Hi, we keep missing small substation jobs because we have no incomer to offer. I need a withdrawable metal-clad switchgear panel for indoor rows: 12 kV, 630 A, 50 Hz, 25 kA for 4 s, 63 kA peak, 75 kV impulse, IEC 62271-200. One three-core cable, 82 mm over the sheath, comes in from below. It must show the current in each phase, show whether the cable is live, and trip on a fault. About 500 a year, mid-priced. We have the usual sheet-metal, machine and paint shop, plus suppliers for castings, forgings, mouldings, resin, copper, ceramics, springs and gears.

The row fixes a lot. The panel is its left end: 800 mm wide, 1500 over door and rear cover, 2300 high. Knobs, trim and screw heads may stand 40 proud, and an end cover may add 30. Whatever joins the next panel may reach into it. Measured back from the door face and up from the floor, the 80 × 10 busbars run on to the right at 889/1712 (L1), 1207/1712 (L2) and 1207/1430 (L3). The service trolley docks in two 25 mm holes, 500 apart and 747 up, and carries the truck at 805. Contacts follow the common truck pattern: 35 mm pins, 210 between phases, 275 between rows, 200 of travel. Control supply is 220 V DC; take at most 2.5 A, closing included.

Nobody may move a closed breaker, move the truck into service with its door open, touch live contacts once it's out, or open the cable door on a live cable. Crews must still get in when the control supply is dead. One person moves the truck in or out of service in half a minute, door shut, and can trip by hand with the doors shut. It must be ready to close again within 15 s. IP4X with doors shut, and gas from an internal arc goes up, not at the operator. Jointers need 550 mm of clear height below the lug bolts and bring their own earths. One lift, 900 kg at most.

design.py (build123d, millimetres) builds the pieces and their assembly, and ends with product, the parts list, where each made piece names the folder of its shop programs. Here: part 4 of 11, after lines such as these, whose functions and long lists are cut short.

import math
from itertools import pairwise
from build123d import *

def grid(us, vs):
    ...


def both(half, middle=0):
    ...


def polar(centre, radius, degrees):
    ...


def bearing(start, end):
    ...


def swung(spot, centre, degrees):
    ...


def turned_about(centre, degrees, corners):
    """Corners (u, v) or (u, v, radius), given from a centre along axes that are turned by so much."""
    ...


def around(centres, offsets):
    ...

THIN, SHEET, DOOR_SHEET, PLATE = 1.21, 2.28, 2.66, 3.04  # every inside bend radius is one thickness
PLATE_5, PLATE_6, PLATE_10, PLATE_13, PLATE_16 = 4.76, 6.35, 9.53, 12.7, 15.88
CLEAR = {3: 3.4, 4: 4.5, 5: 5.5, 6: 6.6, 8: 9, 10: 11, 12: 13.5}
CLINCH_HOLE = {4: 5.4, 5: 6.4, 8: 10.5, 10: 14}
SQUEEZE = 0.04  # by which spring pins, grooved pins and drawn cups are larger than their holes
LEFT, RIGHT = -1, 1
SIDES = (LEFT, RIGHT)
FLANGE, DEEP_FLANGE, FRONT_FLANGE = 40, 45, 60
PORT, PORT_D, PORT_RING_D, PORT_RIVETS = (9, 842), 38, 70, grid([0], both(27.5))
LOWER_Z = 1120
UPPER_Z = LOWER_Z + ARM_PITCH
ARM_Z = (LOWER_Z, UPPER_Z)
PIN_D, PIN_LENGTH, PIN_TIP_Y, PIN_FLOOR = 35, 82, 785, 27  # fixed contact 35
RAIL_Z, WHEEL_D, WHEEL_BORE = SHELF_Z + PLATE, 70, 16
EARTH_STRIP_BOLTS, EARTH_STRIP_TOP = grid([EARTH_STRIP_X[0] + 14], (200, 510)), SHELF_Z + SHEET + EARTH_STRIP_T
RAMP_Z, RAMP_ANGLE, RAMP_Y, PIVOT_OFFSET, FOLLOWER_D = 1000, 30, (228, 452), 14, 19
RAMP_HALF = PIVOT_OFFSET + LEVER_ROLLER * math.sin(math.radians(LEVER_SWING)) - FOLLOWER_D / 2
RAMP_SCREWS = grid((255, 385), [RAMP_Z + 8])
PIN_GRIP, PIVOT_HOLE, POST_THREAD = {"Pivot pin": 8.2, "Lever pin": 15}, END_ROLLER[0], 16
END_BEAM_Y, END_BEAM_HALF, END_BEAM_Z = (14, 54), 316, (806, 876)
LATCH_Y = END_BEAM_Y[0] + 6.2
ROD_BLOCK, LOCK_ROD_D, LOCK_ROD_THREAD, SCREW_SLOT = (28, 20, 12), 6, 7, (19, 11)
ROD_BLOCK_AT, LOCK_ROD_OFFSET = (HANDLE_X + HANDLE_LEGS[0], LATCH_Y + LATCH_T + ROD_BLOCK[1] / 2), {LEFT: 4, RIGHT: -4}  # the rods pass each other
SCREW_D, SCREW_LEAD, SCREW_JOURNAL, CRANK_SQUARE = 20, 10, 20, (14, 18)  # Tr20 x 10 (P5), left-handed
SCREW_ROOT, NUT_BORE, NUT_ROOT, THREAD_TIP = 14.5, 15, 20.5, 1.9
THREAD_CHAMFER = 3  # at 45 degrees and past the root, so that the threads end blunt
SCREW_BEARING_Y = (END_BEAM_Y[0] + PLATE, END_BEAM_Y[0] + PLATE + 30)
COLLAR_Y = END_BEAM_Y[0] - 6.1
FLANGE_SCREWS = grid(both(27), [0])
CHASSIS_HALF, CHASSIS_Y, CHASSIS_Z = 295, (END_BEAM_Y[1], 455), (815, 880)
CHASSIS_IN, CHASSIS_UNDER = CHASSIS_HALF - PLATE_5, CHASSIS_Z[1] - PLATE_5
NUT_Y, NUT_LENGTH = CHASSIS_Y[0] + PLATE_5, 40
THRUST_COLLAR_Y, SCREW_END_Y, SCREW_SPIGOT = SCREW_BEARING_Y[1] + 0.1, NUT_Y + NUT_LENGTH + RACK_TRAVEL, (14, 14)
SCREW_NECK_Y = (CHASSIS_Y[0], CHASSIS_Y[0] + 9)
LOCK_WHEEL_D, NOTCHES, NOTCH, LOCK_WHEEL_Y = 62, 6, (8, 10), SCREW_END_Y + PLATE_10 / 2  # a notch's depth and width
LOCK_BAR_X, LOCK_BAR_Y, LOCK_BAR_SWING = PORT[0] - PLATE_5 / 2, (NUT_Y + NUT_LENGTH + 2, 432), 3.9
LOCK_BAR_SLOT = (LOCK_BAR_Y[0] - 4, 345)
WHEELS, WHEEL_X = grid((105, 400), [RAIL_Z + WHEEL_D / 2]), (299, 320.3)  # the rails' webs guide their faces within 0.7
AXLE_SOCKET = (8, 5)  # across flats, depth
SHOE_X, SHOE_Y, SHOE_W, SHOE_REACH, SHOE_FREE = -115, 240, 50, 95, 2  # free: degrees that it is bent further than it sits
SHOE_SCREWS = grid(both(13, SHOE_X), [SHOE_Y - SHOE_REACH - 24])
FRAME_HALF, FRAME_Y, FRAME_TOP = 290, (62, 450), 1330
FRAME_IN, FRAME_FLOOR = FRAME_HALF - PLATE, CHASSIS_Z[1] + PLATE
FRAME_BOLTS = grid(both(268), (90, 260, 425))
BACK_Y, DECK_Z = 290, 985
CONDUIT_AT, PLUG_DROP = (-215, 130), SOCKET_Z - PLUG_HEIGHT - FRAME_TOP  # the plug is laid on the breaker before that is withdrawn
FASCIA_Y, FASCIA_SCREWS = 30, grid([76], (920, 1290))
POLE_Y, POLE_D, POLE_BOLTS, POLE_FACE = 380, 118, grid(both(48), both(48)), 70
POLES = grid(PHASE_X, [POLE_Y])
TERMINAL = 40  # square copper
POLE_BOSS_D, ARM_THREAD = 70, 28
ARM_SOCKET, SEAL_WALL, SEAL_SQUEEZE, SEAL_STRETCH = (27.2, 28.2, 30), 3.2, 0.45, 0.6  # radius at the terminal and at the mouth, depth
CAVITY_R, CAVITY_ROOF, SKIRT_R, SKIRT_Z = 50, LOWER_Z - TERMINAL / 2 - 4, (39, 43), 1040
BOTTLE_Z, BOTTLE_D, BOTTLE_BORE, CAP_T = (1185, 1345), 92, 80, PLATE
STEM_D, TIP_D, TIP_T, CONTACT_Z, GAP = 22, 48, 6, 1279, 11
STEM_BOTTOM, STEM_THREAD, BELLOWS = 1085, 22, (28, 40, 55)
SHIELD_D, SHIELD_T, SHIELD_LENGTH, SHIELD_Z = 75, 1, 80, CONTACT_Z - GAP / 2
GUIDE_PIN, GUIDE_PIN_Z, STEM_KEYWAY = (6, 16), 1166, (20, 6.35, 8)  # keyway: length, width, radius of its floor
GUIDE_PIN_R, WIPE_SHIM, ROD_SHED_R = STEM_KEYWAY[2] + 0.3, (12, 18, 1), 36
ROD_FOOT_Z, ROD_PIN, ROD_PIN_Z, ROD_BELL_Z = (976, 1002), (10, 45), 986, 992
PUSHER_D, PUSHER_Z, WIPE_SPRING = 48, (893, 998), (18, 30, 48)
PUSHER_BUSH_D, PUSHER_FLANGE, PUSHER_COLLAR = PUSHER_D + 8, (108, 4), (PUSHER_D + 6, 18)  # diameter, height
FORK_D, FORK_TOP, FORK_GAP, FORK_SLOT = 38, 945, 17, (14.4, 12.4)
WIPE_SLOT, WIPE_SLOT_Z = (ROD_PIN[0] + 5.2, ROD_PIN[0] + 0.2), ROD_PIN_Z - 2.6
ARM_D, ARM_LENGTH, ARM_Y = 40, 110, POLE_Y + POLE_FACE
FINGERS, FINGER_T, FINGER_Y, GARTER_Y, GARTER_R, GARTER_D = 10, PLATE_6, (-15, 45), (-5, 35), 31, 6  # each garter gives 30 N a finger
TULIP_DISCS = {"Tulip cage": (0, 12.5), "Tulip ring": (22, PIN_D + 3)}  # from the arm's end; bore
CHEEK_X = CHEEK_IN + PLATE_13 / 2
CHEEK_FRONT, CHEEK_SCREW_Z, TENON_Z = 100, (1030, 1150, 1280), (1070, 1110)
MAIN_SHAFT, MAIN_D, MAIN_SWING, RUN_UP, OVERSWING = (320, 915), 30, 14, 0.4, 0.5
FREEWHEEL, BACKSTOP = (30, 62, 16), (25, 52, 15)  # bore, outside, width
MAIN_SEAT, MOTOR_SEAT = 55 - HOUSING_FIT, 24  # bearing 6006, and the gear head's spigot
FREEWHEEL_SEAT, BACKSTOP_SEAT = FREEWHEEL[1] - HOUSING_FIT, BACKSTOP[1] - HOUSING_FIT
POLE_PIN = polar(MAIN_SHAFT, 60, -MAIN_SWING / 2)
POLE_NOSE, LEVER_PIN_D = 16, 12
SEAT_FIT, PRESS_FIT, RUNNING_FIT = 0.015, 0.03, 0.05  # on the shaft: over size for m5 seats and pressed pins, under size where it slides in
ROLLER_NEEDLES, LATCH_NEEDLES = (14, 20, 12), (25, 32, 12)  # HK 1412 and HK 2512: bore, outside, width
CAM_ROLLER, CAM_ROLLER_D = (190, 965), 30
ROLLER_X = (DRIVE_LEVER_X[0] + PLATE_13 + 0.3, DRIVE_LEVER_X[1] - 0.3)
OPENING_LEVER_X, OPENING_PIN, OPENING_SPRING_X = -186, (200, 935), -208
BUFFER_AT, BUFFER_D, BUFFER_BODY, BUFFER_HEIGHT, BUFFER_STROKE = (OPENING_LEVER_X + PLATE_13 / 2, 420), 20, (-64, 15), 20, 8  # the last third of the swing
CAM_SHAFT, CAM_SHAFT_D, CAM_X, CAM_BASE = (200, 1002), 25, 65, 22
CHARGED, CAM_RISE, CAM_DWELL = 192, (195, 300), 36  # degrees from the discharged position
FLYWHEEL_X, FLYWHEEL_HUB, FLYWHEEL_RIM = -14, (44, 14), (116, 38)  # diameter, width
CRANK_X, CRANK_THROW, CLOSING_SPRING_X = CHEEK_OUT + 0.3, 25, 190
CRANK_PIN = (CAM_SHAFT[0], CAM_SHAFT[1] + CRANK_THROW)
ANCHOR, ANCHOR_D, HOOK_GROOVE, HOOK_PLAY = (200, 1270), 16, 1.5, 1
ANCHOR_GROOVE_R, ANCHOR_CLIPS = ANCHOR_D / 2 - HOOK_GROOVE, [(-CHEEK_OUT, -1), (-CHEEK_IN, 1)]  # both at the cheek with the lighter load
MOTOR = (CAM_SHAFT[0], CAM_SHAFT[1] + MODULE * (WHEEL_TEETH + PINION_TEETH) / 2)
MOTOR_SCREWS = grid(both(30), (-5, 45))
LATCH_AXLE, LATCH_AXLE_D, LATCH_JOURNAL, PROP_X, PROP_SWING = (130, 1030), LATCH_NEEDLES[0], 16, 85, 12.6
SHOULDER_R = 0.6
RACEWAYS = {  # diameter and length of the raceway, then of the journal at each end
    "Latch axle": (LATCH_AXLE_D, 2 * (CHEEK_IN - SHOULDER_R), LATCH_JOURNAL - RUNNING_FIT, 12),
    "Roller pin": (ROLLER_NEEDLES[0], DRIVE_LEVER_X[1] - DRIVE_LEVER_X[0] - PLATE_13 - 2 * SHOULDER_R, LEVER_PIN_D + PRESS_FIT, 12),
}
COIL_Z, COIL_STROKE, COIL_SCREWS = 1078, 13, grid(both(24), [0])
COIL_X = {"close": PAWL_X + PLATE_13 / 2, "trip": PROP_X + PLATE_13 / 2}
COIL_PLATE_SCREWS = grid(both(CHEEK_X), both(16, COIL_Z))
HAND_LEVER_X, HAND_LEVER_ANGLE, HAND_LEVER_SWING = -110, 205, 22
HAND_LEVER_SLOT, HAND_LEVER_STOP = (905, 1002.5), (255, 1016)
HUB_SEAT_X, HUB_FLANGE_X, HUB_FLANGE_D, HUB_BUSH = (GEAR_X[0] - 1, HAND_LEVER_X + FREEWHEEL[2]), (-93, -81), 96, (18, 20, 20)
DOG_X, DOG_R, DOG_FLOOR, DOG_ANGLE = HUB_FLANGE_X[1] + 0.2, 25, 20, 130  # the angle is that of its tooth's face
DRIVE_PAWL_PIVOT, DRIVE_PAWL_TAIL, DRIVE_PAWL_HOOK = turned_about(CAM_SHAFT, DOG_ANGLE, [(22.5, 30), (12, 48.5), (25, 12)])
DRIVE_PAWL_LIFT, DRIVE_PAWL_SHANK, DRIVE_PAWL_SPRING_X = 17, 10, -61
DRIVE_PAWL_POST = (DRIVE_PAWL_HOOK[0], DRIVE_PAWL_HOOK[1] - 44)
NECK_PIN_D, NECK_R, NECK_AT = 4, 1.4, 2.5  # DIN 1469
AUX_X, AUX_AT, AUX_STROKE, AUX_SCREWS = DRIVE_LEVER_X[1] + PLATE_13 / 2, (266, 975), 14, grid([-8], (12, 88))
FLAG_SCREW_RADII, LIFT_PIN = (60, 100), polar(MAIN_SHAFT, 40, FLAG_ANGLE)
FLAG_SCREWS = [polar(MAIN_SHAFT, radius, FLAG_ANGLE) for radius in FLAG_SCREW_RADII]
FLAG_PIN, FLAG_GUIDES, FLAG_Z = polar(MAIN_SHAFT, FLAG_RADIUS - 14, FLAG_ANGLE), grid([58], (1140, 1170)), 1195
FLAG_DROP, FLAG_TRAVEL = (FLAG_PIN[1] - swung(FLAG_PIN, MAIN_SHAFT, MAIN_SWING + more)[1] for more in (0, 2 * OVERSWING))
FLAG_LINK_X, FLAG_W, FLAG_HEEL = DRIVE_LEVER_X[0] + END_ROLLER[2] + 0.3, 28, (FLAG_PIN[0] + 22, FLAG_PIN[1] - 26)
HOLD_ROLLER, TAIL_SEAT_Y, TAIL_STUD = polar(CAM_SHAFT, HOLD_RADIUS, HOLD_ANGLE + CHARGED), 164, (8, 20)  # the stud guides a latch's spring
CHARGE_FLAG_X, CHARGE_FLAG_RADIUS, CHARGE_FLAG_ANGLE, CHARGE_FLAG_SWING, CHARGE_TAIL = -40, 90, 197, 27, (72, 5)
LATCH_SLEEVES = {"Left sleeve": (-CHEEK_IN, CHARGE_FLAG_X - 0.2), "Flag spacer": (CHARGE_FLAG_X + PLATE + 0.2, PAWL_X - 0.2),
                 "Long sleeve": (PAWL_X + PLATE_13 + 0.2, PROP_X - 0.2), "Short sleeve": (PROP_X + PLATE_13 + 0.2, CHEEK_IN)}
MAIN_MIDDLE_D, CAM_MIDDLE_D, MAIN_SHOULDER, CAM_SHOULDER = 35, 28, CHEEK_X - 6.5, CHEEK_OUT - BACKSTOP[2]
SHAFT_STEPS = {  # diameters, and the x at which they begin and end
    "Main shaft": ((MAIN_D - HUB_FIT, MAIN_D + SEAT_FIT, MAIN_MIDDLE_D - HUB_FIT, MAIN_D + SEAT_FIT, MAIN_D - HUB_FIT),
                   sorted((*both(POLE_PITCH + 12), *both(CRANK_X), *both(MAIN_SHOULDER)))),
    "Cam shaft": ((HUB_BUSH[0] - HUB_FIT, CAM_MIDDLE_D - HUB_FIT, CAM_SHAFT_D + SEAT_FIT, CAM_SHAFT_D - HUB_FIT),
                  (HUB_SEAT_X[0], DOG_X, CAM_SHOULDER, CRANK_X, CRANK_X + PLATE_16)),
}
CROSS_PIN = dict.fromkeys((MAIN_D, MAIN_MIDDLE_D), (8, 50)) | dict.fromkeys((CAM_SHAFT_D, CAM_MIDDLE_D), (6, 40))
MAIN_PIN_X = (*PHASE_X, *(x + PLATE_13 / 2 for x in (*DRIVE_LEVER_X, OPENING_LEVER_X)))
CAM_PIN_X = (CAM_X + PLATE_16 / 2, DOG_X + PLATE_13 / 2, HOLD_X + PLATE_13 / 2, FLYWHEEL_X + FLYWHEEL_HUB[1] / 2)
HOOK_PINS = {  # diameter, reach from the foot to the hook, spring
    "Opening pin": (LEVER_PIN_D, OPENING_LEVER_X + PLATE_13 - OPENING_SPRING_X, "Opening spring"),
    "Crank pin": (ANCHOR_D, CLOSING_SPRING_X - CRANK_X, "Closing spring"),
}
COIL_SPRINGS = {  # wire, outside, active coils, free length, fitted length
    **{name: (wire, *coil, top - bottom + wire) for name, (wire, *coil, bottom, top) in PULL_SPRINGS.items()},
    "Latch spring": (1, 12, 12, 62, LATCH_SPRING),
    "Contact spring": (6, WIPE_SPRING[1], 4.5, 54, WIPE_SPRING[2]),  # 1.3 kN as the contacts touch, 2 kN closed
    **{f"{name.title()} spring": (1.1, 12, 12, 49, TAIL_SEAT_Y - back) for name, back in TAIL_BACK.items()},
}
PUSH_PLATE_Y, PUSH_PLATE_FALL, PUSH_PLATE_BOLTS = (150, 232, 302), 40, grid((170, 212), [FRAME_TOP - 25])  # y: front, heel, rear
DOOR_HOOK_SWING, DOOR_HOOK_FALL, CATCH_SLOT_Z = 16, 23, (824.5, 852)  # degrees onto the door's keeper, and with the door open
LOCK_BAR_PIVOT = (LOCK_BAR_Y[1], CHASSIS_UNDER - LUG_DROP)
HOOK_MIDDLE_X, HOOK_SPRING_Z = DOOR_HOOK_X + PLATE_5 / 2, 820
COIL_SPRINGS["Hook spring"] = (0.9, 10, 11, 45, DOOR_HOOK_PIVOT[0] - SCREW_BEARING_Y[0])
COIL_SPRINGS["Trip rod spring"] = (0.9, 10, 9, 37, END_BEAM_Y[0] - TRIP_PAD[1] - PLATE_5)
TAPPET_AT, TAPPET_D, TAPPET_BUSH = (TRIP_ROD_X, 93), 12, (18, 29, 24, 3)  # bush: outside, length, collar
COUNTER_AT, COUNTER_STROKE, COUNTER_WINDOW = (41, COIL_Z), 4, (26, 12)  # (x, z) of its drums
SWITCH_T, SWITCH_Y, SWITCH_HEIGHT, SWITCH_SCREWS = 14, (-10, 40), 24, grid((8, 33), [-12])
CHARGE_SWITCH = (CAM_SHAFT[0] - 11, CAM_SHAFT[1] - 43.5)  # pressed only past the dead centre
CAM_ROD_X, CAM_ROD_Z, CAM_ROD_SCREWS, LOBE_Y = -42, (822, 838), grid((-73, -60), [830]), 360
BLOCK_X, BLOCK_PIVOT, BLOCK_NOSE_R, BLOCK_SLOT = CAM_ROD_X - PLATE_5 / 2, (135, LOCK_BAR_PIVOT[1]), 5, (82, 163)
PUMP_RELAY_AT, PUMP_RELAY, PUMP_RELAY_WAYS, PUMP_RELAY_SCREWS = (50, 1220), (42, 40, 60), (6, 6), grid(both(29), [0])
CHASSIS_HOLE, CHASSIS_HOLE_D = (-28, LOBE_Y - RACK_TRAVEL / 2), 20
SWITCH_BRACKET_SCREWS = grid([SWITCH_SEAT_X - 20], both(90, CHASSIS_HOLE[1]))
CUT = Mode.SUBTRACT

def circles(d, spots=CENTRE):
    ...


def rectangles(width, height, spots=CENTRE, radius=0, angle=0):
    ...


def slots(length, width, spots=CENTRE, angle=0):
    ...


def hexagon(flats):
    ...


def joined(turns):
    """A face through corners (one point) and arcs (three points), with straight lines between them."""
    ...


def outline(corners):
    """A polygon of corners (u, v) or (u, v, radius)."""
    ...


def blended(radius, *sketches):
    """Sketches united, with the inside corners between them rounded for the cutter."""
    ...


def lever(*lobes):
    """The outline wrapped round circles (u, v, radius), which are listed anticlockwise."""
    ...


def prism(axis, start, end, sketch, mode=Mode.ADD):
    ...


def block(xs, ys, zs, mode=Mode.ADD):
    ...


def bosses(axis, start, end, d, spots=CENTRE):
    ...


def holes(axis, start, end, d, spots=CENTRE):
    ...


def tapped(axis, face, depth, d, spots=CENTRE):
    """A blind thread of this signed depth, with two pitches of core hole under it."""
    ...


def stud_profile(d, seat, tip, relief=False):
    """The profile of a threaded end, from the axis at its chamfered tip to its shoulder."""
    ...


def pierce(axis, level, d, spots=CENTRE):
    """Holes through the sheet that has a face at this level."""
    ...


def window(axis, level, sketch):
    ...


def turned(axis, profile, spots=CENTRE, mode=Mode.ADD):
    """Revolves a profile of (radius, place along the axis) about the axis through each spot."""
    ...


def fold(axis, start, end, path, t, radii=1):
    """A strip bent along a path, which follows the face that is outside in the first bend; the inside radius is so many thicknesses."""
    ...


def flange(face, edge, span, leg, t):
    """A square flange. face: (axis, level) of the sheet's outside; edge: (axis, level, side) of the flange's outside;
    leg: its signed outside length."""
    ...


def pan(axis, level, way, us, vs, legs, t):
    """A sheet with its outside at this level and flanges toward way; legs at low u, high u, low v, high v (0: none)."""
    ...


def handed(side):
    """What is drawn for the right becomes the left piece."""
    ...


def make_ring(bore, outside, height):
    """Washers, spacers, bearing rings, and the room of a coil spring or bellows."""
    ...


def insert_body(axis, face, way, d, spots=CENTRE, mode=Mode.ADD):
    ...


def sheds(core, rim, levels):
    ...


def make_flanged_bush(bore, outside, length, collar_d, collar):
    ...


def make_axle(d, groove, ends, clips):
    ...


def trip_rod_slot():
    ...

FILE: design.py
def make_latch_bush():
    """It runs in the end beam's slot, and sets the latch bar off from the handle."""
    length, neck = LATCH_Y - END_BEAM_Y[0] + 0.1, PLATE + 0.5
    with BuildPart() as part:
        turned("z", [(2.65, 0), (4, 0), (4, neck), (7, neck), (7, length), (2.65, length)])
    return part.part


def make_latch_spring_seat():
    with BuildPart() as part:
        block(both(8), (0, 12), both(6))
        holes("y", 0, 12, 5)
    return part.part


def make_rod_block():
    """It carries the lock rod on the latch bar, under the handle's inner screw."""
    length, depth, _ = ROD_BLOCK
    with BuildPart() as part:
        Box(*ROD_BLOCK)
        holes("y", *both(depth / 2), CLEAR[5])
        tapped("x", -length / 2, LOCK_ROD_THREAD + 1.5, 5, [(LOCK_ROD_OFFSET[RIGHT], 0)])
    return part.part


def make_lock_rod(side):
    """Until its latch bar is home in the post, it stands in the lead screw's slot, so that the crank can't be turned."""
    tip, r = ROD_BLOCK_AT[0] - ROD_BLOCK[0] / 2 - side * PORT[0] - SCREW_JOURNAL / 2 - 0.5, LOCK_ROD_D / 2
    with BuildPart() as part:
        turned("z", [*stud_profile(5, 0, -LOCK_ROD_THREAD, relief=True), (r, 0), (r, tip - 0.5), (r - 0.5, tip), (0, tip)])
    return part.part


def thread_grooves(root, crest, first, count):
    """Both starts of the left-handed trapezoidal thread about y; the first groove begins on the +x side at y = first."""
    mouth = THREAD_TIP / 2 + abs(crest - root) / 2 * math.tan(math.radians(15))
    section = outline([(root / 2, -THREAD_TIP / 2), (crest / 2, -mouth), (crest / 2, mouth), (root / 2, THREAD_TIP / 2)])
    path = Rot(-90, 0, 0) * Edge.make_helix(SCREW_LEAD, SCREW_LEAD, root / 2, lefthand=True)
    turn = sweep(section, path, is_frenet=True, mode=Mode.PRIVATE)
    with Locations(*[(0, first + k * SCREW_LEAD / 2, 0) for k in range(count)]):
        add(turn, clean=False, mode=CUT)


def make_screw_blank():
    (neck, thread_start), r, collar = SCREW_NECK_Y, SCREW_D / 2, THRUST_COLLAR_Y
    root, spigot, tip = r - THREAD_CHAMFER, (SCREW_SPIGOT[0] - RUNNING_FIT) / 2, SCREW_END_Y + SCREW_SPIGOT[1]
    with BuildPart() as part:
        turned("y", [(0, -CRANK_SQUARE[1]), (r - 3, -CRANK_SQUARE[1]), (r - 0.03, 2 - CRANK_SQUARE[1]), (r - 0.03, collar), (15, collar), (15, neck),
                     (root, neck), (root, thread_start), (r, thread_start + THREAD_CHAMFER), (r, SCREW_END_Y - 2), (spigot, SCREW_END_Y),
                     (spigot, tip - 1), (spigot - 1, tip), (0, tip)])
    return part.part


def make_lead_screw():
    """Left-handed, so that the truck goes in clockwise. The crank takes the square; thrust collar and lock wheel end the travel."""
    flats, length = CRANK_SQUARE
    with BuildPart() as part:
        add(make_screw_blank())
        prism("y", -length, 0, rectangles(2 * flats, 2 * flats) - rectangles(flats, flats), CUT)
        holes("z", *both(SCREW_D), 5, grid([0], (COLLAR_Y, LOCK_WHEEL_Y)))
        prism("x", *both(SCREW_D), slots(*SCREW_SLOT, [(ROD_BLOCK_AT[1], 0)]), CUT)
        thread_grooves(SCREW_ROOT, SCREW_D + 1, NUT_Y - SCREW_LEAD / 2, round(2 * (SCREW_END_Y - NUT_Y) / SCREW_LEAD) + 2)
        bosses("y", THRUST_COLLAR_Y, SCREW_NECK_Y[0], 30)
    return part.part


def make_screw_collar():
    with BuildPart() as part:
        bosses("y", *both(6), 30)
        holes("y", *both(6), SCREW_JOURNAL)
        holes("z", *both(15), 5)
    return part.part


def make_lock_wheel():
    depth, width = NOTCH
    with BuildPart() as part:
        bosses("y", *both(PLATE_10 / 2), LOCK_WHEEL_D)
        for angle in range(90, 450, 360 // NOTCHES):
            prism("y", *both(PLATE_10), rectangles(2 * depth, width, [polar((0, 0), LOCK_WHEEL_D / 2, angle)], 1, angle), CUT)
        holes("y", *both(PLATE_10), SCREW_SPIGOT[0])
        holes("z", *both(LOCK_WHEEL_D), 5)
    return part.part


def make_lock_bar():
    """It hangs on the drive lever's lift pin. As the breaker closes it falls into the lock wheel, so that the crank can't be turned."""
    (tip, y), z, sole = LOCK_BAR_Y, LOCK_BAR_PIVOT[1], PORT[1] + LOCK_WHEEL_D / 2 + 2
    heel, throat, hook = LOCK_WHEEL_Y + 14, LIFT_PIN[0] - 12, LIFT_PIN[1] + LEVER_PIN_D / 2
    with BuildPart() as part:
        prism("x", 0, PLATE_5, outline([(tip, sole, 1), (heel, sole, 10), (heel + 30, z - 10, 20), (y + 10, z - 10, 9), (y + 10, z + 10, 9),
                                        (heel + 34, z + 10, 10), (heel + 8, sole + 13, 10), (throat, sole + 13, 8), (throat, hook, 3),
                                        (throat + 24, hook, 2), (throat + 24, hook + 12, 3), (throat - 16, hook + 12, 10),
                                        (throat - 16, sole + 24, 10), (tip, sole + 24, 3)]))
        holes("x", 0, PLATE_5, PIVOT_HOLE, [LOCK_BAR_PIVOT])
    return part.part


def flanged_boss(length, bore):
    prism("y", 0, 12, slots(72, 32))
    bosses("y", 0, length, 30)
    holes("y", 0, length, bore)
    holes("y", 0, 12, 6, FLANGE_SCREWS)


def make_screw_bearing():
    with BuildPart() as part:
        flanged_boss(SCREW_BEARING_Y[1] - SCREW_BEARING_Y[0], SCREW_JOURNAL)
        for side, offset in LOCK_ROD_OFFSET.items():
            holes("x", 0, side * SCREW_D, LOCK_ROD_D + 0.5, [(ROD_BLOCK_AT[1] + offset - SCREW_BEARING_Y[0], 0)])
    return part.part


def make_nut_blank():
    with BuildPart() as part:
        flanged_boss(NUT_LENGTH, NUT_BORE)
        mouths = part.edges().filter_by(GeomType.CIRCLE).filter_by(lambda edge: math.isclose(edge.radius, NUT_BORE / 2))
        chamfer(mouths, THREAD_CHAMFER)
    return part.part


def make_lead_nut():
    with BuildPart() as part:
        add(make_nut_blank())
        thread_grooves(NUT_ROOT, NUT_BORE - 1, -SCREW_LEAD * 1.25, round(2 * NUT_LENGTH / SCREW_LEAD) + 3)
    return part.part


def make_chassis():
    bottom, top = CHASSIS_Z
    front, deck = (CHASSIS_Y[0], NUT_Y), (CHASSIS_UNDER, top)
    with BuildPart() as part:
        pan("z", top, -1, both(CHASSIS_HALF), CHASSIS_Y, [top - bottom] * 4, PLATE_5)
        holes("x", *both(CHASSIS_HALF), 10.2, WHEELS)
        holes("y", *front, SCREW_D + 4, [PORT])
        holes("y", *front, CLEAR[6], around([PORT], FLANGE_SCREWS))
        prism("y", *front, rectangles(6, 23, [(CAM_ROD_X, CAM_ROD_Z[0] + 11.2)], 0.5), CUT)
        prism("y", *front, trip_rod_slot(), CUT)
        block(both(3.5, HOOK_MIDDLE_X), front, CATCH_SLOT_Z, CUT)
        block(both(PLATE_5 / 2 + 0.5, CAM_ROD_X), BLOCK_SLOT, deck, CUT)
        holes("z", *deck, TAPPET_BUSH[0], [TAPPET_AT])
        holes("z", *deck, CLINCH_HOLE[8], FRAME_BOLTS + SHOE_SCREWS)
        holes("z", *deck, CLEAR[5], SWITCH_BRACKET_SCREWS)
        holes("z", *deck, CHASSIS_HOLE_D, [CHASSIS_HOLE])
        holes("z", *deck, BUFFER_D + 0.5, [BUFFER_AT])
        block(both(PLATE_5 / 2 + 0.4, PORT[0]), LOCK_BAR_SLOT, deck, CUT)
    return part.part


def make_wheel():
    width = WHEEL_X[1] - WHEEL_X[0]
    with BuildPart() as part:
        hub = CHASSIS_HALF - WHEEL_X[0] + 0.2
        turned("z", [(WHEEL_BORE / 2, hub), (13, hub), (13, 0), (WHEEL_D / 2, 0, 1), (WHEEL_D / 2, width, 4), (12, width), (12, width - 5),
                     (WHEEL_BORE / 2, width - 5)])
    return part.part


def make_wheel_axle():
    """z = 0 is the chassis' side."""
    head, r = WHEEL_X[1] - CHASSIS_HALF - 4.8, WHEEL_BORE / 2 - 0.04
    with BuildPart() as part:
        turned("z", [*stud_profile(10, 0, -18), (r, 0), (r, head), (11, head), (11, head + 4), (10.5, head + 4.5), (0, head + 4.5)])
        holes("z", head + 4.5 - AXLE_SOCKET[1] - 2, head + 4.5, AXLE_SOCKET[0] + 0.2)
        prism("z", head + 4.5 - AXLE_SOCKET[1], head + 4.5, hexagon(AXLE_SOCKET[0]), CUT)
    return part.part


def make_earth_shoe():
    """A leaf of 150 mm2 under the chassis. It is bent 3.5 deeper than it sits, and slides on the earth strip with about 130 N."""
    top, sole, knee = CHASSIS_UNDER, EARTH_STRIP_TOP + PLATE, SHOE_Y - SHOE_REACH
    with BuildPart() as part:
        fold("x", *both(SHOE_W / 2, SHOE_X), [(knee - 38, top), (knee, top), (SHOE_Y, sole), (SHOE_Y + 30, sole), (SHOE_Y + 52, sole + 12)], PLATE, radii=2)
        pierce("z", top, CLEAR[8], SHOE_SCREWS)
    return part.part


# ---------------------------------------------------------------- Breaker frame
def make_frame_side(side):
    (front, rear), seat = FRAME_Y, CHASSIS_Z[1]
    with BuildPart() as part:
        prism("x", FRAME_IN, FRAME_HALF, outline([(front, seat + 2 * PLATE), (rear, seat + 2 * PLATE), (rear, 1030, 8), (345, 1030, 15),
                                                  (BACK_Y + 8, 1180, 30), (BACK_Y + 8, FRAME_TOP + 5, 5), (front, FRAME_TOP + 5)]))
        flange(("x", FRAME_HALF), ("z", seat, -1), FRAME_Y, -FLANGE, PLATE)
        pierce("z", seat, CLEAR[8], [spot for spot in FRAME_BOLTS if spot[0] > 0])
        pierce("x", FRAME_HALF, CLEAR[8], RAMP_SCREWS + (PUSH_PLATE_BOLTS if side == RIGHT else []))
        pierce("x", FRAME_HALF, 5, FASCIA_SCREWS)
        pierce("x", FRAME_HALF, 30, [(255, 1285)])  # for the lifting hook
        handed(side)
    return part.part


def make_frame_back():
    """Roof, back and pole deck in one strip, welded between the sides."""
    (front, rear), t = FRAME_Y, PLATE_5
    with BuildPart() as part:
        fold("x", *both(FRAME_IN), [(front, FRAME_TOP), (BACK_Y, FRAME_TOP), (BACK_Y, DECK_Z), (rear, DECK_Z), (rear, DECK_Z - 65)], t)
        holes("z", DECK_Z - t, DECK_Z, PUSHER_BUSH_D + 1, POLES)
        holes("z", DECK_Z - t, DECK_Z, CLEAR[10], around(POLES, POLE_BOLTS))
        holes("y", BACK_Y - t, BACK_Y, CLEAR[6], grid(both(CHEEK_X), CHEEK_SCREW_Z))
        holes("y", BACK_Y - t, BACK_Y, 5, around([PUMP_RELAY_AT], PUMP_RELAY_SCREWS))
        for x in both(CHEEK_X):  # the cheeks' tenons bear the contact force on the lower edges
            block(both(PLATE_13 / 2 + 0.3, x), (BACK_Y - t, BACK_Y), (TENON_Z[0], TENON_Z[1] + 0.6), CUT)
        holes("z", FRAME_TOP - t, FRAME_TOP, 32.3, [CONDUIT_AT])  # gland hole M32
    return part.part


def make_conduit_gland():
    with BuildPart() as part:
        prism("z", 0, 8, hexagon(40))
        bosses("z", 8, 30, 38)
        bosses("z", -13, 0, 32)
        holes("z", -13, 30, 26)
    return part.part


def make_ramp():
    (front, tip), slope = RAMP_Y, math.tan(math.radians(RAMP_ANGLE))
    knee = tip - (RAMP_HALF - 2.5) / slope
    with BuildPart() as part:
        prism("x", *both(PLATE_13 / 2), outline([(front, -RAMP_HALF, 3), (knee, -RAMP_HALF, 15), (tip, -2.5), (tip, 2.5),
                                                 (knee, RAMP_HALF, 15), (front, RAMP_HALF, 3)]))
        holes("x", *both(PLATE_13), 8, [(y, z - RAMP_Z) for y, z in RAMP_SCREWS])
    return part.part


def make_fascia():
    half, rim = FRAME_HALF + SHEET, 58
    with BuildPart() as part:
        pan("y", FASCIA_Y, 1, both(half), (FRAME_FLOOR + 2, FRAME_TOP + 8), (rim, rim, 25, rim), SHEET)
        holes("x", *both(half), CLEAR[5], FASCIA_SCREWS)
        pierce("y", FASCIA_Y, 26, grid(COIL_X.values(), [COIL_Z]))
        flag_z = (FLAG_Z, FLAG_Z - FLAG_DROP)  # open above, closed below, both behind the door's window
        window("y", FASCIA_Y, rectangles(24, 22, grid([FLAG_LINK_X + FLAG_W / 2], flag_z), 2))
        raised = polar(LATCH_AXLE, CHARGE_FLAG_RADIUS, CHARGE_FLAG_ANGLE - CHARGE_FLAG_SWING)[1] - 2
        window("y", FASCIA_Y, rectangles(24, 22, [(CHARGE_FLAG_X - 12, raised)], 2))
        window("y", FASCIA_Y, rectangles(*COUNTER_WINDOW, [COUNTER_AT], 2))
        window("y", FASCIA_Y, rectangles(20, HAND_LEVER_SLOT[1] - HAND_LEVER_SLOT[0], [(HAND_LEVER_X + FREEWHEEL[2] / 2, sum(HAND_LEVER_SLOT) / 2)], 2))
    return part.part


# ---------------------------------------------------------------- Poles; z is the panel's
def upper_terminal_blank(mode=Mode.ADD):
    prism("y", -24, POLE_FACE, rectangles(TERMINAL, TERMINAL, [(0, UPPER_Z)], 3), mode)


def lower_terminal_blank(mode=Mode.ADD):
    prism("y", -24, POLE_FACE, rectangles(TERMINAL, TERMINAL, [(0, LOWER_Z)], 3), mode)


def make_upper_terminal():
    under = UPPER_Z - TERMINAL / 2
    with BuildPart() as part:
        upper_terminal_blank()
        tapped("y", POLE_FACE, -ARM_THREAD, 12, [(0, UPPER_Z)])
        tapped("z", under, STEM_THREAD, 12)
    return part.part


def make_lower_terminal():
    under = LOWER_Z - TERMINAL / 2
    with BuildPart() as part:
        lower_terminal_blank()
        tapped("y", POLE_FACE, -ARM_THREAD, 12, [(0, LOWER_Z)])
        holes("z", under, under + TERMINAL, STEM_D + 1)
        holes("z", under + 15, under + TERMINAL, STEM_D + 4)
    return part.part


def make_pole_housing():
    """Each terminal lies at the floor of a socket for the arm's seal. Resin covers the lower one from below,
    and a skirt round the pull rod makes the way from the stem to the deck 250 long."""
    r, top, seat, ledge = POLE_D / 2, UPPER_Z + 42, PUSHER_FLANGE[0] / 2 + 0.2, DECK_Z + PUSHER_FLANGE[1]
    (floor_r, mouth_r, depth), (inner, outer), roof = ARM_SOCKET, SKIRT_R, CAVITY_ROOF
    mouth = POLE_FACE + depth
    with BuildPart() as part:
        turned("z", [(0, DECK_Z), (r, DECK_Z), *sheds(r, r + 8, (1033, 1052, 1071, *range(1190, 1331, 28))), (r, top, 22), (0, top)])
        prism("z", DECK_Z, DECK_Z + 32, rectangles(124, 124, radius=14))
        turned("y", [(0, 0), (POLE_BOSS_D / 2 + 2, 0), (POLE_BOSS_D / 2, mouth, 3), (0, mouth)], grid([0], ARM_Z))
        turned("y", [(0, POLE_FACE), (floor_r, POLE_FACE), (mouth_r, mouth), (0, mouth)], grid([0], ARM_Z), CUT)
        turned("z", [(0, DECK_Z), (seat + 0.1, DECK_Z), (seat, ledge), (CAVITY_R + 1, ledge), (CAVITY_R, roof, 2.5), (outer + 0.5, roof, 2.5),
                     (outer, SKIRT_Z, 1.5), (inner, SKIRT_Z, 1.5), (inner - 0.5, roof, 3), (0, roof)], mode=CUT)
        holes("z", roof, LOWER_Z, STEM_D + 2)
        holes("z", LOWER_Z, BOTTLE_Z[0], 36)
        holes("x", *both(GUIDE_PIN_R + GUIDE_PIN[1]), GUIDE_PIN[0] + SQUEEZE, [(0, GUIDE_PIN_Z)])
        holes("z", BOTTLE_Z[0] - CAP_T, BOTTLE_Z[1] + CAP_T, BOTTLE_D + 4)
        holes("z", BOTTLE_Z[1], UPPER_Z, STEM_D + 8)
        upper_terminal_blank(CUT)
        lower_terminal_blank(CUT)
        insert_body("z", DECK_Z, 1, 10, POLE_BOLTS, CUT)
    return part.part


def make_ceramic_tube(stock=0):
    """The ledge in its bore carries the vapour shield."""
    bottom, top = BOTTLE_Z[0] - stock, BOTTLE_Z[1] + stock
    (low, high), bore, ledge = both(5, SHIELD_Z), BOTTLE_BORE / 2, SHIELD_D / 2 + 0.05
    with BuildPart() as part:
        turned("z", [(bore, bottom), (BOTTLE_D / 2, bottom), (BOTTLE_D / 2, top), (bore, top), (bore, high + 3), (ledge, high), (ledge, low), (bore, low - 3)])
    return part.part


def make_bottle_cap(bore):
    return make_ring(bore, BOTTLE_D, CAP_T)


def make_bottle_cushion():
    return make_ring(BOTTLE_D, BOTTLE_D + 4, BOTTLE_Z[1] - BOTTLE_Z[0] + 2 * CAP_T)

def make_stem_guide():
    with BuildPart() as part:
        add(make_ring(STEM_D + 0.1, 36, BOTTLE_Z[0] - CAP_T - LOWER_Z - TERMINAL / 2))
        holes("x", *both(18), GUIDE_PIN[0], [(0, GUIDE_PIN_Z - LOWER_Z - TERMINAL / 2)])
    return part.part


def make_fixed_stem():
    r, seat, top = STEM_D / 2, BOTTLE_Z[1] + CAP_T, UPPER_Z - TERMINAL / 2
    back = CONTACT_Z + TIP_T
    with BuildPart() as part:
        turned("z", [(0, back - 2), (r, back - 2), (r, seat), (r + 4, seat), (r + 4, top), *stud_profile(12, top, top + 18, relief=True)[::-1]])
    return part.part


def make_moving_stem():
    """Two pins in its keyways keep the bellows from being twisted when the pull rod is tightened."""
    r, back, collar = STEM_D / 2, CONTACT_Z - GAP - TIP_T, BOTTLE_Z[0] + BELLOWS[2]
    with BuildPart() as part:
        turned("z", [(0, STEM_BOTTOM), (r - 1, STEM_BOTTOM), (r, STEM_BOTTOM + 2), (r, collar), (21, collar), (21, collar + 3), (r, collar + 3),
                     (r, back + 2), (0, back + 2)])
        tapped("z", STEM_BOTTOM, STEM_THREAD, 12)
        for side in SIDES:
            prism("x", side * STEM_KEYWAY[2], side * STEM_D, slots(*STEM_KEYWAY[:2], [(0, GUIDE_PIN_Z - GAP / 2)], 90), CUT)
    return part.part


def make_contact_tip():
    """z = 0 is the contact face; the slots drive the arc round the rim."""
    with BuildPart() as part:
        turned("z", [(0, 0), (TIP_D / 2, 0, 2), (TIP_D / 2, TIP_T, 1), (0, TIP_T)])
        holes("z", TIP_T - 2, TIP_T, STEM_D + 0.1)
        for angle in range(0, 360, 90):
            prism("z", 0, TIP_T, slots(22, 2.5, [polar((0, 0), 20, angle)], angle + 45), CUT)
    return part.part


def make_vapour_shield():
    """It floats on the ceramic, and stays further from the contacts than their gap."""
    return make_ring(SHIELD_D - 2 * SHIELD_T, SHIELD_D, SHIELD_LENGTH)


def pull_rod_stud(mode=Mode.ADD):
    """The shim under the stem is chosen at the routine test: it sets each pole's wipe, with the stud tight and the fork square."""
    z = STEM_BOTTOM - WIPE_SHIM[2]
    turned("z", [(0, z - 32), (10, z - 32, 4), (10, z - 12), (6, z - 12), (6, z - 3), (10, z - 3), (10, z),
                 *stud_profile(12, z, z + 18, relief=True)[::-1]], mode=mode)


def pull_rod_foot(mode=Mode.ADD):
    (bottom, z), r = ROD_FOOT_Z, WIPE_SPRING[1] / 2 + 0.45
    turned("z", [(0, bottom), (r, bottom, 1), (r, z), (6, z), (6, z + 12), (9, z + 12), (9, z + 19, 3), (0, z + 19)], mode=mode)


def make_pull_rod_stud():
    with BuildPart() as part:
        pull_rod_stud()
    return part.part


def make_pull_rod_foot():
    with BuildPart() as part:
        pull_rod_foot()
        holes("y", *both(20), ROD_PIN[0], [(0, ROD_PIN_Z)])
    return part.part


def make_pull_rod():
    """Its lowest shed is a bell over the pusher, which leaves 125 of air from the stud."""
    bottom, top, neck, r = ROD_FOOT_Z[1], STEM_BOTTOM - WIPE_SHIM[2] - 3, WIPE_SPRING[1] / 2 + 0.45, ROD_SHED_R
    bell = [(neck, bottom), (neck, bottom + 5), (r - 6, bottom + 5, 2), (r - 5, ROD_BELL_Z, 1), (r, ROD_BELL_Z, 1), (r, bottom + 9, 2), (16, bottom + 11)]
    with BuildPart() as part:
        turned("z", [(0, bottom), *bell, *sheds(16, r, range(1022, 1065, 14)), (16, top - 6), (r, top - 4, 1), (r, top, 1), (0, top)])
        pull_rod_stud(CUT)
        pull_rod_foot(CUT)
    return part.part


def make_pusher():
    """A forked cup that lifts the pull rod through the contact spring and pulls it down by the cross pin.
    The hardened ends of its slots strike that pin with up to 20 kN, on 120 mm2."""
    (bottom, top), r, fork = PUSHER_Z, PUSHER_D / 2 - 0.04, FORK_D / 2
    with BuildPart() as part:
        turned("z", [(0, bottom), (fork, bottom, 1), (fork, FORK_TOP), (r, FORK_TOP + 5), (r, top, 1), (0, top)])
        holes("z", ROD_FOOT_Z[0] - WIPE_SPRING[2], top, WIPE_SPRING[1] + 1)
        block(both(FORK_GAP / 2), both(PUSHER_D), (bottom, POLE_PIN[1] + POLE_NOSE), CUT)
        prism("x", *both(PUSHER_D), slots(*FORK_SLOT, [(0, POLE_PIN[1])]), CUT)
        prism("y", *both(PUSHER_D), slots(*WIPE_SLOT, [(0, WIPE_SLOT_Z)], 90), CUT)
    return part.part


def make_pusher_bush():
    """Its flange is centred in the pole's foot, which clamps it to the deck. Its collar shuts the cross pin in over the whole stroke."""
    bore = PUSHER_D + 0.1
    with BuildPart() as part:
        add(make_flanged_bush(bore, PUSHER_BUSH_D, 18, *PUSHER_FLANGE))
        add(make_ring(bore, *PUSHER_COLLAR))
    return part.part


def make_contact_arm():
    r, bore = ARM_D / 2, CLEAR[12] / 2
    with BuildPart() as part:
        turned("z", [(bore, 0), (r, 0), (r, ARM_LENGTH - 20), (PIN_D / 2, ARM_LENGTH - 18), (PIN_D / 2, ARM_LENGTH, 1), (bore, ARM_LENGTH)])
    return part.part


def make_arm_sleeve():
    """Its foot is a cone that plugs into the pole's socket, and its bell screens the tulip from the open shutter."""
    r, bell, neck, lip = ARM_D / 2 + 0.1, GARTER_R + GARTER_D / 2 + 2, ARM_LENGTH - 21, ARM_LENGTH + FINGER_Y[1]
    foot, stem, depth = ARM_SOCKET[0] - SEAL_WALL, ARM_SOCKET[1] - SEAL_WALL, ARM_SOCKET[2]
    with BuildPart() as part:
        turned("z", [(r, 0), (foot, 0), (stem, depth), *sheds(stem, stem + 6, (42, 56, 70)), (stem, neck - 5, 3), (bell + 4, neck - 5, 9),
                     (bell + 4.5, lip, 1.5), (bell + 0.5, lip, 1.5), (bell, neck, 4), (r, neck)])
    return part.part


def make_arm_seal():
    """A silicone cone that the arm's screw squeezes between sleeve and socket, so that no air path leads from the terminal to the shutter."""
    (floor, mouth, depth), wall = ARM_SOCKET, SEAL_WALL + SEAL_STRETCH
    with BuildPart() as part:
        turned("z", [(floor - wall, 0), (floor + SEAL_SQUEEZE, 0), (mouth + SEAL_SQUEEZE, depth), (mouth - wall, depth)])
    return part.part


def make_tulip_finger():
    """Drawn in (radius, length), with z = 0 at the arm's end. Its humps bear on the arm and on the fixed contact.
    Off that contact it sinks onto the ring, which leaves a bore of 33.7 and a mouth of 43."""
    (heel, tip), r, back = FINGER_Y, PIN_D / 2, GARTER_R - 1
    notches = around([(r, z) for z, _ in TULIP_DISCS.values()], ((3, -0.2), (5, -0.2), (5, SHEET + 0.2), (3, SHEET + 0.2)))
    with BuildPart() as part:  # tulip 35
        prism("y", *both(FINGER_T / 2), outline([(r + 4, heel), (r, heel + 5, 4), (r, heel + 11, 4), *notches, (r + 3, tip - 18),
                                                 (r, tip - 13, 4), (r, tip - 7, 4), (r + 5, tip), (back, tip, 3), (back, heel, 3)]))
        holes("y", *both(FINGER_T), GARTER_D, grid([GARTER_R], GARTER_Y))
    return part.part


def make_tulip_disc(name):
    """Its slots space the fingers, and their floors carry them. The arm's screw clamps the cage; the ring floats in the fingers' notches."""
    with BuildPart() as part:
        bosses("z", 0, SHEET, 2 * GARTER_R - 4)
        for k in range(FINGERS):
            angle = 360 * k / FINGERS
            window("z", 0, rectangles(12, FINGER_T + 0.3, [polar((0, 0), PIN_D / 2 + 10.5, angle)], angle=angle))
        pierce("z", 0, TULIP_DISCS[name][1])
    return part.part


def make_garter_spring():
    with BuildPart() as part:
        Torus(GARTER_R + 0.14, GARTER_D / 2 - 0.04)
    return part.part


# ---------------------------------------------------------------- Spring mechanism
# Plates and levers are drawn in the panel's (y, z), from x = 0 to their thickness.
def pinned_hub(shaft, d, thickness):
    """The bore for a shaft, and the hole for the cross pin, which lies along z."""
    holes("x", 0, thickness, d, [shaft])
    holes("z", *both(70, shaft[1]), CROSS_PIN[d][0], [(thickness / 2, shaft[0])])


def make_mechanism_cheek(side):
    back, under, bottom = BACK_Y - PLATE_5, DECK_Z - PLATE_5 - 20, CHASSIS_Z[1] + 1
    with BuildPart() as part:
        prism("x", 0, PLATE_13, outline([(CHEEK_FRONT, 1005, 10), (270, bottom, 20), (360, bottom, 15), (360, under, 15), (back, under, 8),
                                         (back, 1300, 5), (170, 1300, 15), (CHEEK_FRONT, 1225, 15)]))
        block((0, PLATE_13), (back, BACK_Y), TENON_Z)
        for d, spot in ((MAIN_SEAT, MAIN_SHAFT), (LATCH_JOURNAL, LATCH_AXLE), (ANCHOR_D, ANCHOR)):
            holes("x", 0, PLATE_13, d, [spot])
        if side == LEFT:
            holes("x", 0, PLATE_13, MAIN_SEAT, [CAM_SHAFT])
            holes("x", 0, PLATE_13, MOTOR_SEAT, [MOTOR])
            holes("x", 0, PLATE_13, LEVER_PIN_D, [HAND_LEVER_STOP])
            holes("x", 0, PLATE_13, CLEAR[5], around([MOTOR], MOTOR_SCREWS))
        else:
            holes("x", 0, PLATE_13, BACKSTOP_SEAT, [CAM_SHAFT])
            holes("x", 0, PLATE_13, CLEAR[5], around([AUX_AT], AUX_SCREWS))
            holes("x", 0, PLATE_13, 5, around([CHARGE_SWITCH], SWITCH_SCREWS))
        tapped("y", back, -14, 6, grid([PLATE_13 / 2], CHEEK_SCREW_Z))
        tapped("y", CHEEK_FRONT, 12, 6, [(PLATE_13 / 2, z) for x, z in COIL_PLATE_SCREWS if x > 0])
    return part.part


def make_shaft(name, pin_d, pins, stock):
    """Pinned hubs slide onto the middle and the ends; only the rings of bearings and freewheels are pressed on, up to the shoulders."""
    diameters, xs = SHAFT_STEPS[name]
    with BuildPart() as part:
        for d, ends in zip(diameters, pairwise(xs)):
            bosses("x", *ends, round(d) + stock if stock else d)
        rims = part.edges().filter_by(GeomType.CIRCLE).sort_by(Axis.X)
        chamfer([rims[0], rims[-1], *rims.sort_by(SortBy.RADIUS)[-2:]], 0.5 + stock / 2)
        holes("z", *both(max(diameters)), pin_d, grid(pins, [0]))
    return part.part


def make_main_shaft(stock=0):
    return make_shaft("Main shaft", CROSS_PIN[MAIN_D][0], MAIN_PIN_X, stock)


def make_cam_roller():
    return make_ring(ROLLER_NEEDLES[1], CAM_ROLLER_D, ROLLER_X[1] - ROLLER_X[0])


def make_raceway(name, stock=0):
    """Needles run on it, and its shoulders keep it between two plates."""
    d, length, journal_d, journal = RACEWAYS[name]
    r, shoulder, tip, lead = (journal_d + stock) / 2, length / 2, length / 2 + journal, 0.8 + stock / 2
    end = [((d + stock) / 2, shoulder), (r, shoulder, SHOULDER_R), (r, tip - lead), (r - lead, tip), (0, tip)]
    with BuildPart() as part:
        turned("z", end + [(u, -v, *radius) for u, v, *radius in end[::-1]])
    return part.part


def make_latch_sleeve(name):
    left, right = LATCH_SLEEVES[name]
    return make_ring(LATCH_AXLE_D + 1, LATCH_AXLE_D + 4, right - left)


def hook_groove(d, place, spring):
    radius = (COIL_SPRINGS[spring][0] + HOOK_PLAY) / 2
    with Locations((0, 0, place)):
        Torus(d / 2 - HOOK_GROOVE + radius, radius, mode=CUT)


def make_hook_pin(name, stock=0):
    d, reach, spring = HOOK_PINS[name]
    with BuildPart() as part:
        bosses("z", 0, reach + 10, d + PRESS_FIT + stock)
        chamfer(part.edges().filter_by(GeomType.CIRCLE), 0.8 + stock / 2)
        hook_groove(d, reach, spring)
    return part.part


def make_spring_anchor():
    """The hooks of both springs lie in its grooves."""
    with BuildPart() as part:
        add(make_axle(ANCHOR_D - RUNNING_FIT, 12, (OPENING_SPRING_X - 10, CLOSING_SPRING_X + 12), ANCHOR_CLIPS))
        hook_groove(ANCHOR_D, OPENING_SPRING_X, "Opening spring")
        hook_groove(ANCHOR_D, CLOSING_SPRING_X, "Closing spring")
    return part.part


def make_pole_lever(bore=MAIN_D):
    """Its nose lifts the pusher, and its pin pulls it down."""
    with BuildPart() as part:
        prism("x", 0, PLATE_16, blended(8, lever((*MAIN_SHAFT, 16), (*POLE_PIN, 10)), circles(50, [MAIN_SHAFT]), circles(2 * POLE_NOSE, [POLE_PIN])))
        pinned_hub(MAIN_SHAFT, bore, PLATE_16)
        holes("x", 0, PLATE_16, LEVER_PIN_D, [POLE_PIN])
    return part.part


def make_drive_lever():
    with BuildPart() as part:
        prism("x", 0, PLATE_13, lever((*MAIN_SHAFT, 25), (*CAM_ROLLER, 14)))
        pinned_hub(MAIN_SHAFT, MAIN_MIDDLE_D, PLATE_13)
        holes("x", 0, PLATE_13, LEVER_PIN_D, [CAM_ROLLER, LIFT_PIN])
        holes("x", 0, PLATE_13, 6, FLAG_SCREWS)
    return part.part


def make_opening_lever():
    with BuildPart() as part:
        prism("x", 0, PLATE_13, lever((*MAIN_SHAFT, 25), (*OPENING_PIN, 12)))
        prism("x", 0, PLATE_13, rectangles(110, 32, [(BUFFER_AT[1] - 43, CHASSIS_Z[1] + BUFFER_HEIGHT + 16)], 4))
        pinned_hub(MAIN_SHAFT, MAIN_D, PLATE_13)
        holes("x", 0, PLATE_13, LEVER_PIN_D, [OPENING_PIN])
    return part.part


def make_buffer():
    """z = 0 is the chassis' top. It brakes and ends the opening stroke, so its two nuts set the contact gap."""
    top = BUFFER_BODY[1]
    with BuildPart() as part:
        bosses("z", *BUFFER_BODY, BUFFER_D)
        holes("z", -20, top, 6.1)
        holes("z", -27, BUFFER_STROKE - 20, 12.1)
    return part.part


def make_buffer_plunger():
    top = BUFFER_BODY[1]
    with BuildPart() as part:
        turned("z", [(0, -26), (6, -26), (6, -20), (3, -20), (3, top), (6, top), (6, BUFFER_HEIGHT, 3), (0, BUFFER_HEIGHT)])
    return part.part


def make_closing_cam():
    """The flank is the envelope of the roller while the main shaft turns evenly; a dwell lets the prop fall in."""
    (start, end), steps, swing = CAM_RISE, 8, RUN_UP + MAIN_SWING + OVERSWING
    track = [swung(swung(CAM_ROLLER, MAIN_SHAFT, swing * k / steps - RUN_UP), CAM_SHAFT, start + (end - start) * k / steps)
             for k in range(-1, steps + 2)]
    flank = [polar(here, CAM_ROLLER_D / 2, bearing(before, after) + 90) for before, here, after in zip(track, track[1:], track[2:])]
    crest = math.dist(track[-2], CAM_SHAFT) - CAM_ROLLER_D / 2
    lobe, foot = bearing(CAM_SHAFT, flank[-1]), bearing(CAM_SHAFT, flank[0])
    flank[-1] = polar(CAM_SHAFT, crest, lobe)
    dwell = [polar(CAM_SHAFT, crest, lobe + a) for a in (0, CAM_DWELL / 2, CAM_DWELL)]
    base = [polar(CAM_SHAFT, CAM_BASE, a) for a in (lobe + CAM_DWELL - 15, lobe + 130, foot - 10)]
    with BuildPart() as part:
        prism("x", 0, PLATE_16, joined([*(flank[k:k + 3] for k in range(0, steps, 2)), dwell, base]))
        for corner in (base[0], base[-1]):
            fillet(part.edges().filter_by(Axis.X).sort_by_distance((0, *corner))[0], 7)
        pinned_hub(CAM_SHAFT, CAM_MIDDLE_D, PLATE_16)
    return part.part


def make_flywheel():
    """It carries the cam through the contact springs' stroke, and slows the contacts to 0.8 m/s."""
    (hub_d, hub), (rim_d, rim) = FLYWHEEL_HUB, FLYWHEEL_RIM
    with BuildPart() as part:
        bosses("x", 0, hub, hub_d)
        bosses("x", hub, hub + rim, rim_d)
        holes("x", 0, hub + rim, CAM_MIDDLE_D)
        holes("z", *both(hub_d), CROSS_PIN[CAM_SHAFT_D][0], [(hub / 2, 0)])
    return part.part


def make_spring_crank():
    with BuildPart() as part:
        prism("x", 0, PLATE_16, lever((*CAM_SHAFT, CAM_BASE), (*CRANK_PIN, 15)))
        holes("x", 0, PLATE_16, CAM_SHAFT_D, [CAM_SHAFT])
        holes("y", *both(30, CAM_SHAFT[0]), CROSS_PIN[CAM_SHAFT_D][0], [(PLATE_16 / 2, CAM_SHAFT[1])])
        holes("x", 0, PLATE_16, ANCHOR_D, [CRANK_PIN])
    return part.part


def make_cam_shaft(stock=0):
    with BuildPart() as part:
        add(make_shaft("Cam shaft", CROSS_PIN[CAM_SHAFT_D][0], CAM_PIN_X, stock))
        holes("y", *both(CAM_SHAFT_D), CROSS_PIN[CAM_SHAFT_D][0], [(CRANK_X + PLATE_16 / 2, 0)])
    return part.part


def make_drive_hub(stock=0):
    """Motor and hand lever turn it through their freewheels. It runs in the left cheek, and carries the cam shaft's end in two bushes."""
    (tip, shoulder), (back, face), rim = HUB_SEAT_X, HUB_FLANGE_X, HUB_FLANGE_D / 2
    bore, seat, lead = HUB_BUSH[1] / 2, (FREEWHEEL[0] + SEAT_FIT + stock) / 2, 1 + stock / 2
    with BuildPart() as part:
        turned("x", [(bore, tip), (seat - lead, tip), (seat, tip + lead), (seat, shoulder), (18, shoulder), (18, back), (rim, back),
                     (rim, face), (bore, face)], [CAM_SHAFT])
        holes("x", back, face, DRIVE_PAWL_SHANK, [DRIVE_PAWL_PIVOT])
        holes("x", back, face, NECK_PIN_D, [DRIVE_PAWL_POST])
    return part.part


def make_drive_dog():
    """A ratchet of one tooth, by which the drive pawl pushes the cam shaft over the dead centre."""
    notch = [(DOG_FLOOR, 0, 0.6), (DOG_R + 1, 0), (DOG_R + 1, DOG_R), (DOG_FLOOR, DOG_R)]
    with BuildPart() as part:
        bosses("x", 0, PLATE_13, 2 * DOG_R, [CAM_SHAFT])
        prism("x", 0, PLATE_13, outline(turned_about(CAM_SHAFT, DOG_ANGLE, notch)), CUT)
        pinned_hub(CAM_SHAFT, CAM_MIDDLE_D, PLATE_13)
    return part.part


def make_drive_pawl():
    """Past the dead centre its tail runs under the stop pin, which lifts it out of the dog before the closing pawl holds the cam shaft.
    Motor and hand lever then run on idle. Its nose is an arc about its pivot, so that the load of 1.5 kN does not turn it."""
    pivot, down = DRIVE_PAWL_PIVOT, DOG_ANGLE - 90
    strut = outline(turned_about(pivot, down, [(0, -2.5), (35, -2.5), (35, 7.5), (0, 7.5)])) & circles(2 * 29.9, [pivot])
    with BuildPart() as part:
        prism("x", 0, PLATE_13, blended(6, strut, lever((*pivot, 11), (*DRIVE_PAWL_TAIL, 5))))
        fillet(part.edges().filter_by(Axis.X).sort_by_distance((0, *pivot))[-2:], 0.8)
        holes("x", 0, PLATE_13, LEVER_PIN_D, [pivot])
        holes("x", 0, PLATE_13, NECK_PIN_D, [DRIVE_PAWL_HOOK])
    return part.part


def make_drive_pawl_pin():
    """z = 0 is the hub's face."""
    shank, journal, tip, head = (DRIVE_PAWL_SHANK + SQUEEZE) / 2, (LEVER_PIN_D - RUNNING_FIT) / 2, HUB_FLANGE_X[0] - HUB_FLANGE_X[1], PLATE_13 + 0.8
    with BuildPart() as part:
        turned("z", [(0, tip), (shank - 0.5, tip), (shank, tip + 1), (shank, 0), (journal, 0), (journal, head), (8, head), (8, head + 2), (0, head + 2)])
    return part.part


def make_hold_arm():
    with BuildPart() as part:
        prism("x", 0, PLATE_13, lever((*CAM_SHAFT, CAM_BASE), (*HOLD_ROLLER, 10)))
        pinned_hub(CAM_SHAFT, CAM_MIDDLE_D, PLATE_13)
        holes("x", 0, PLATE_13, 8, [HOLD_ROLLER])
    return part.part
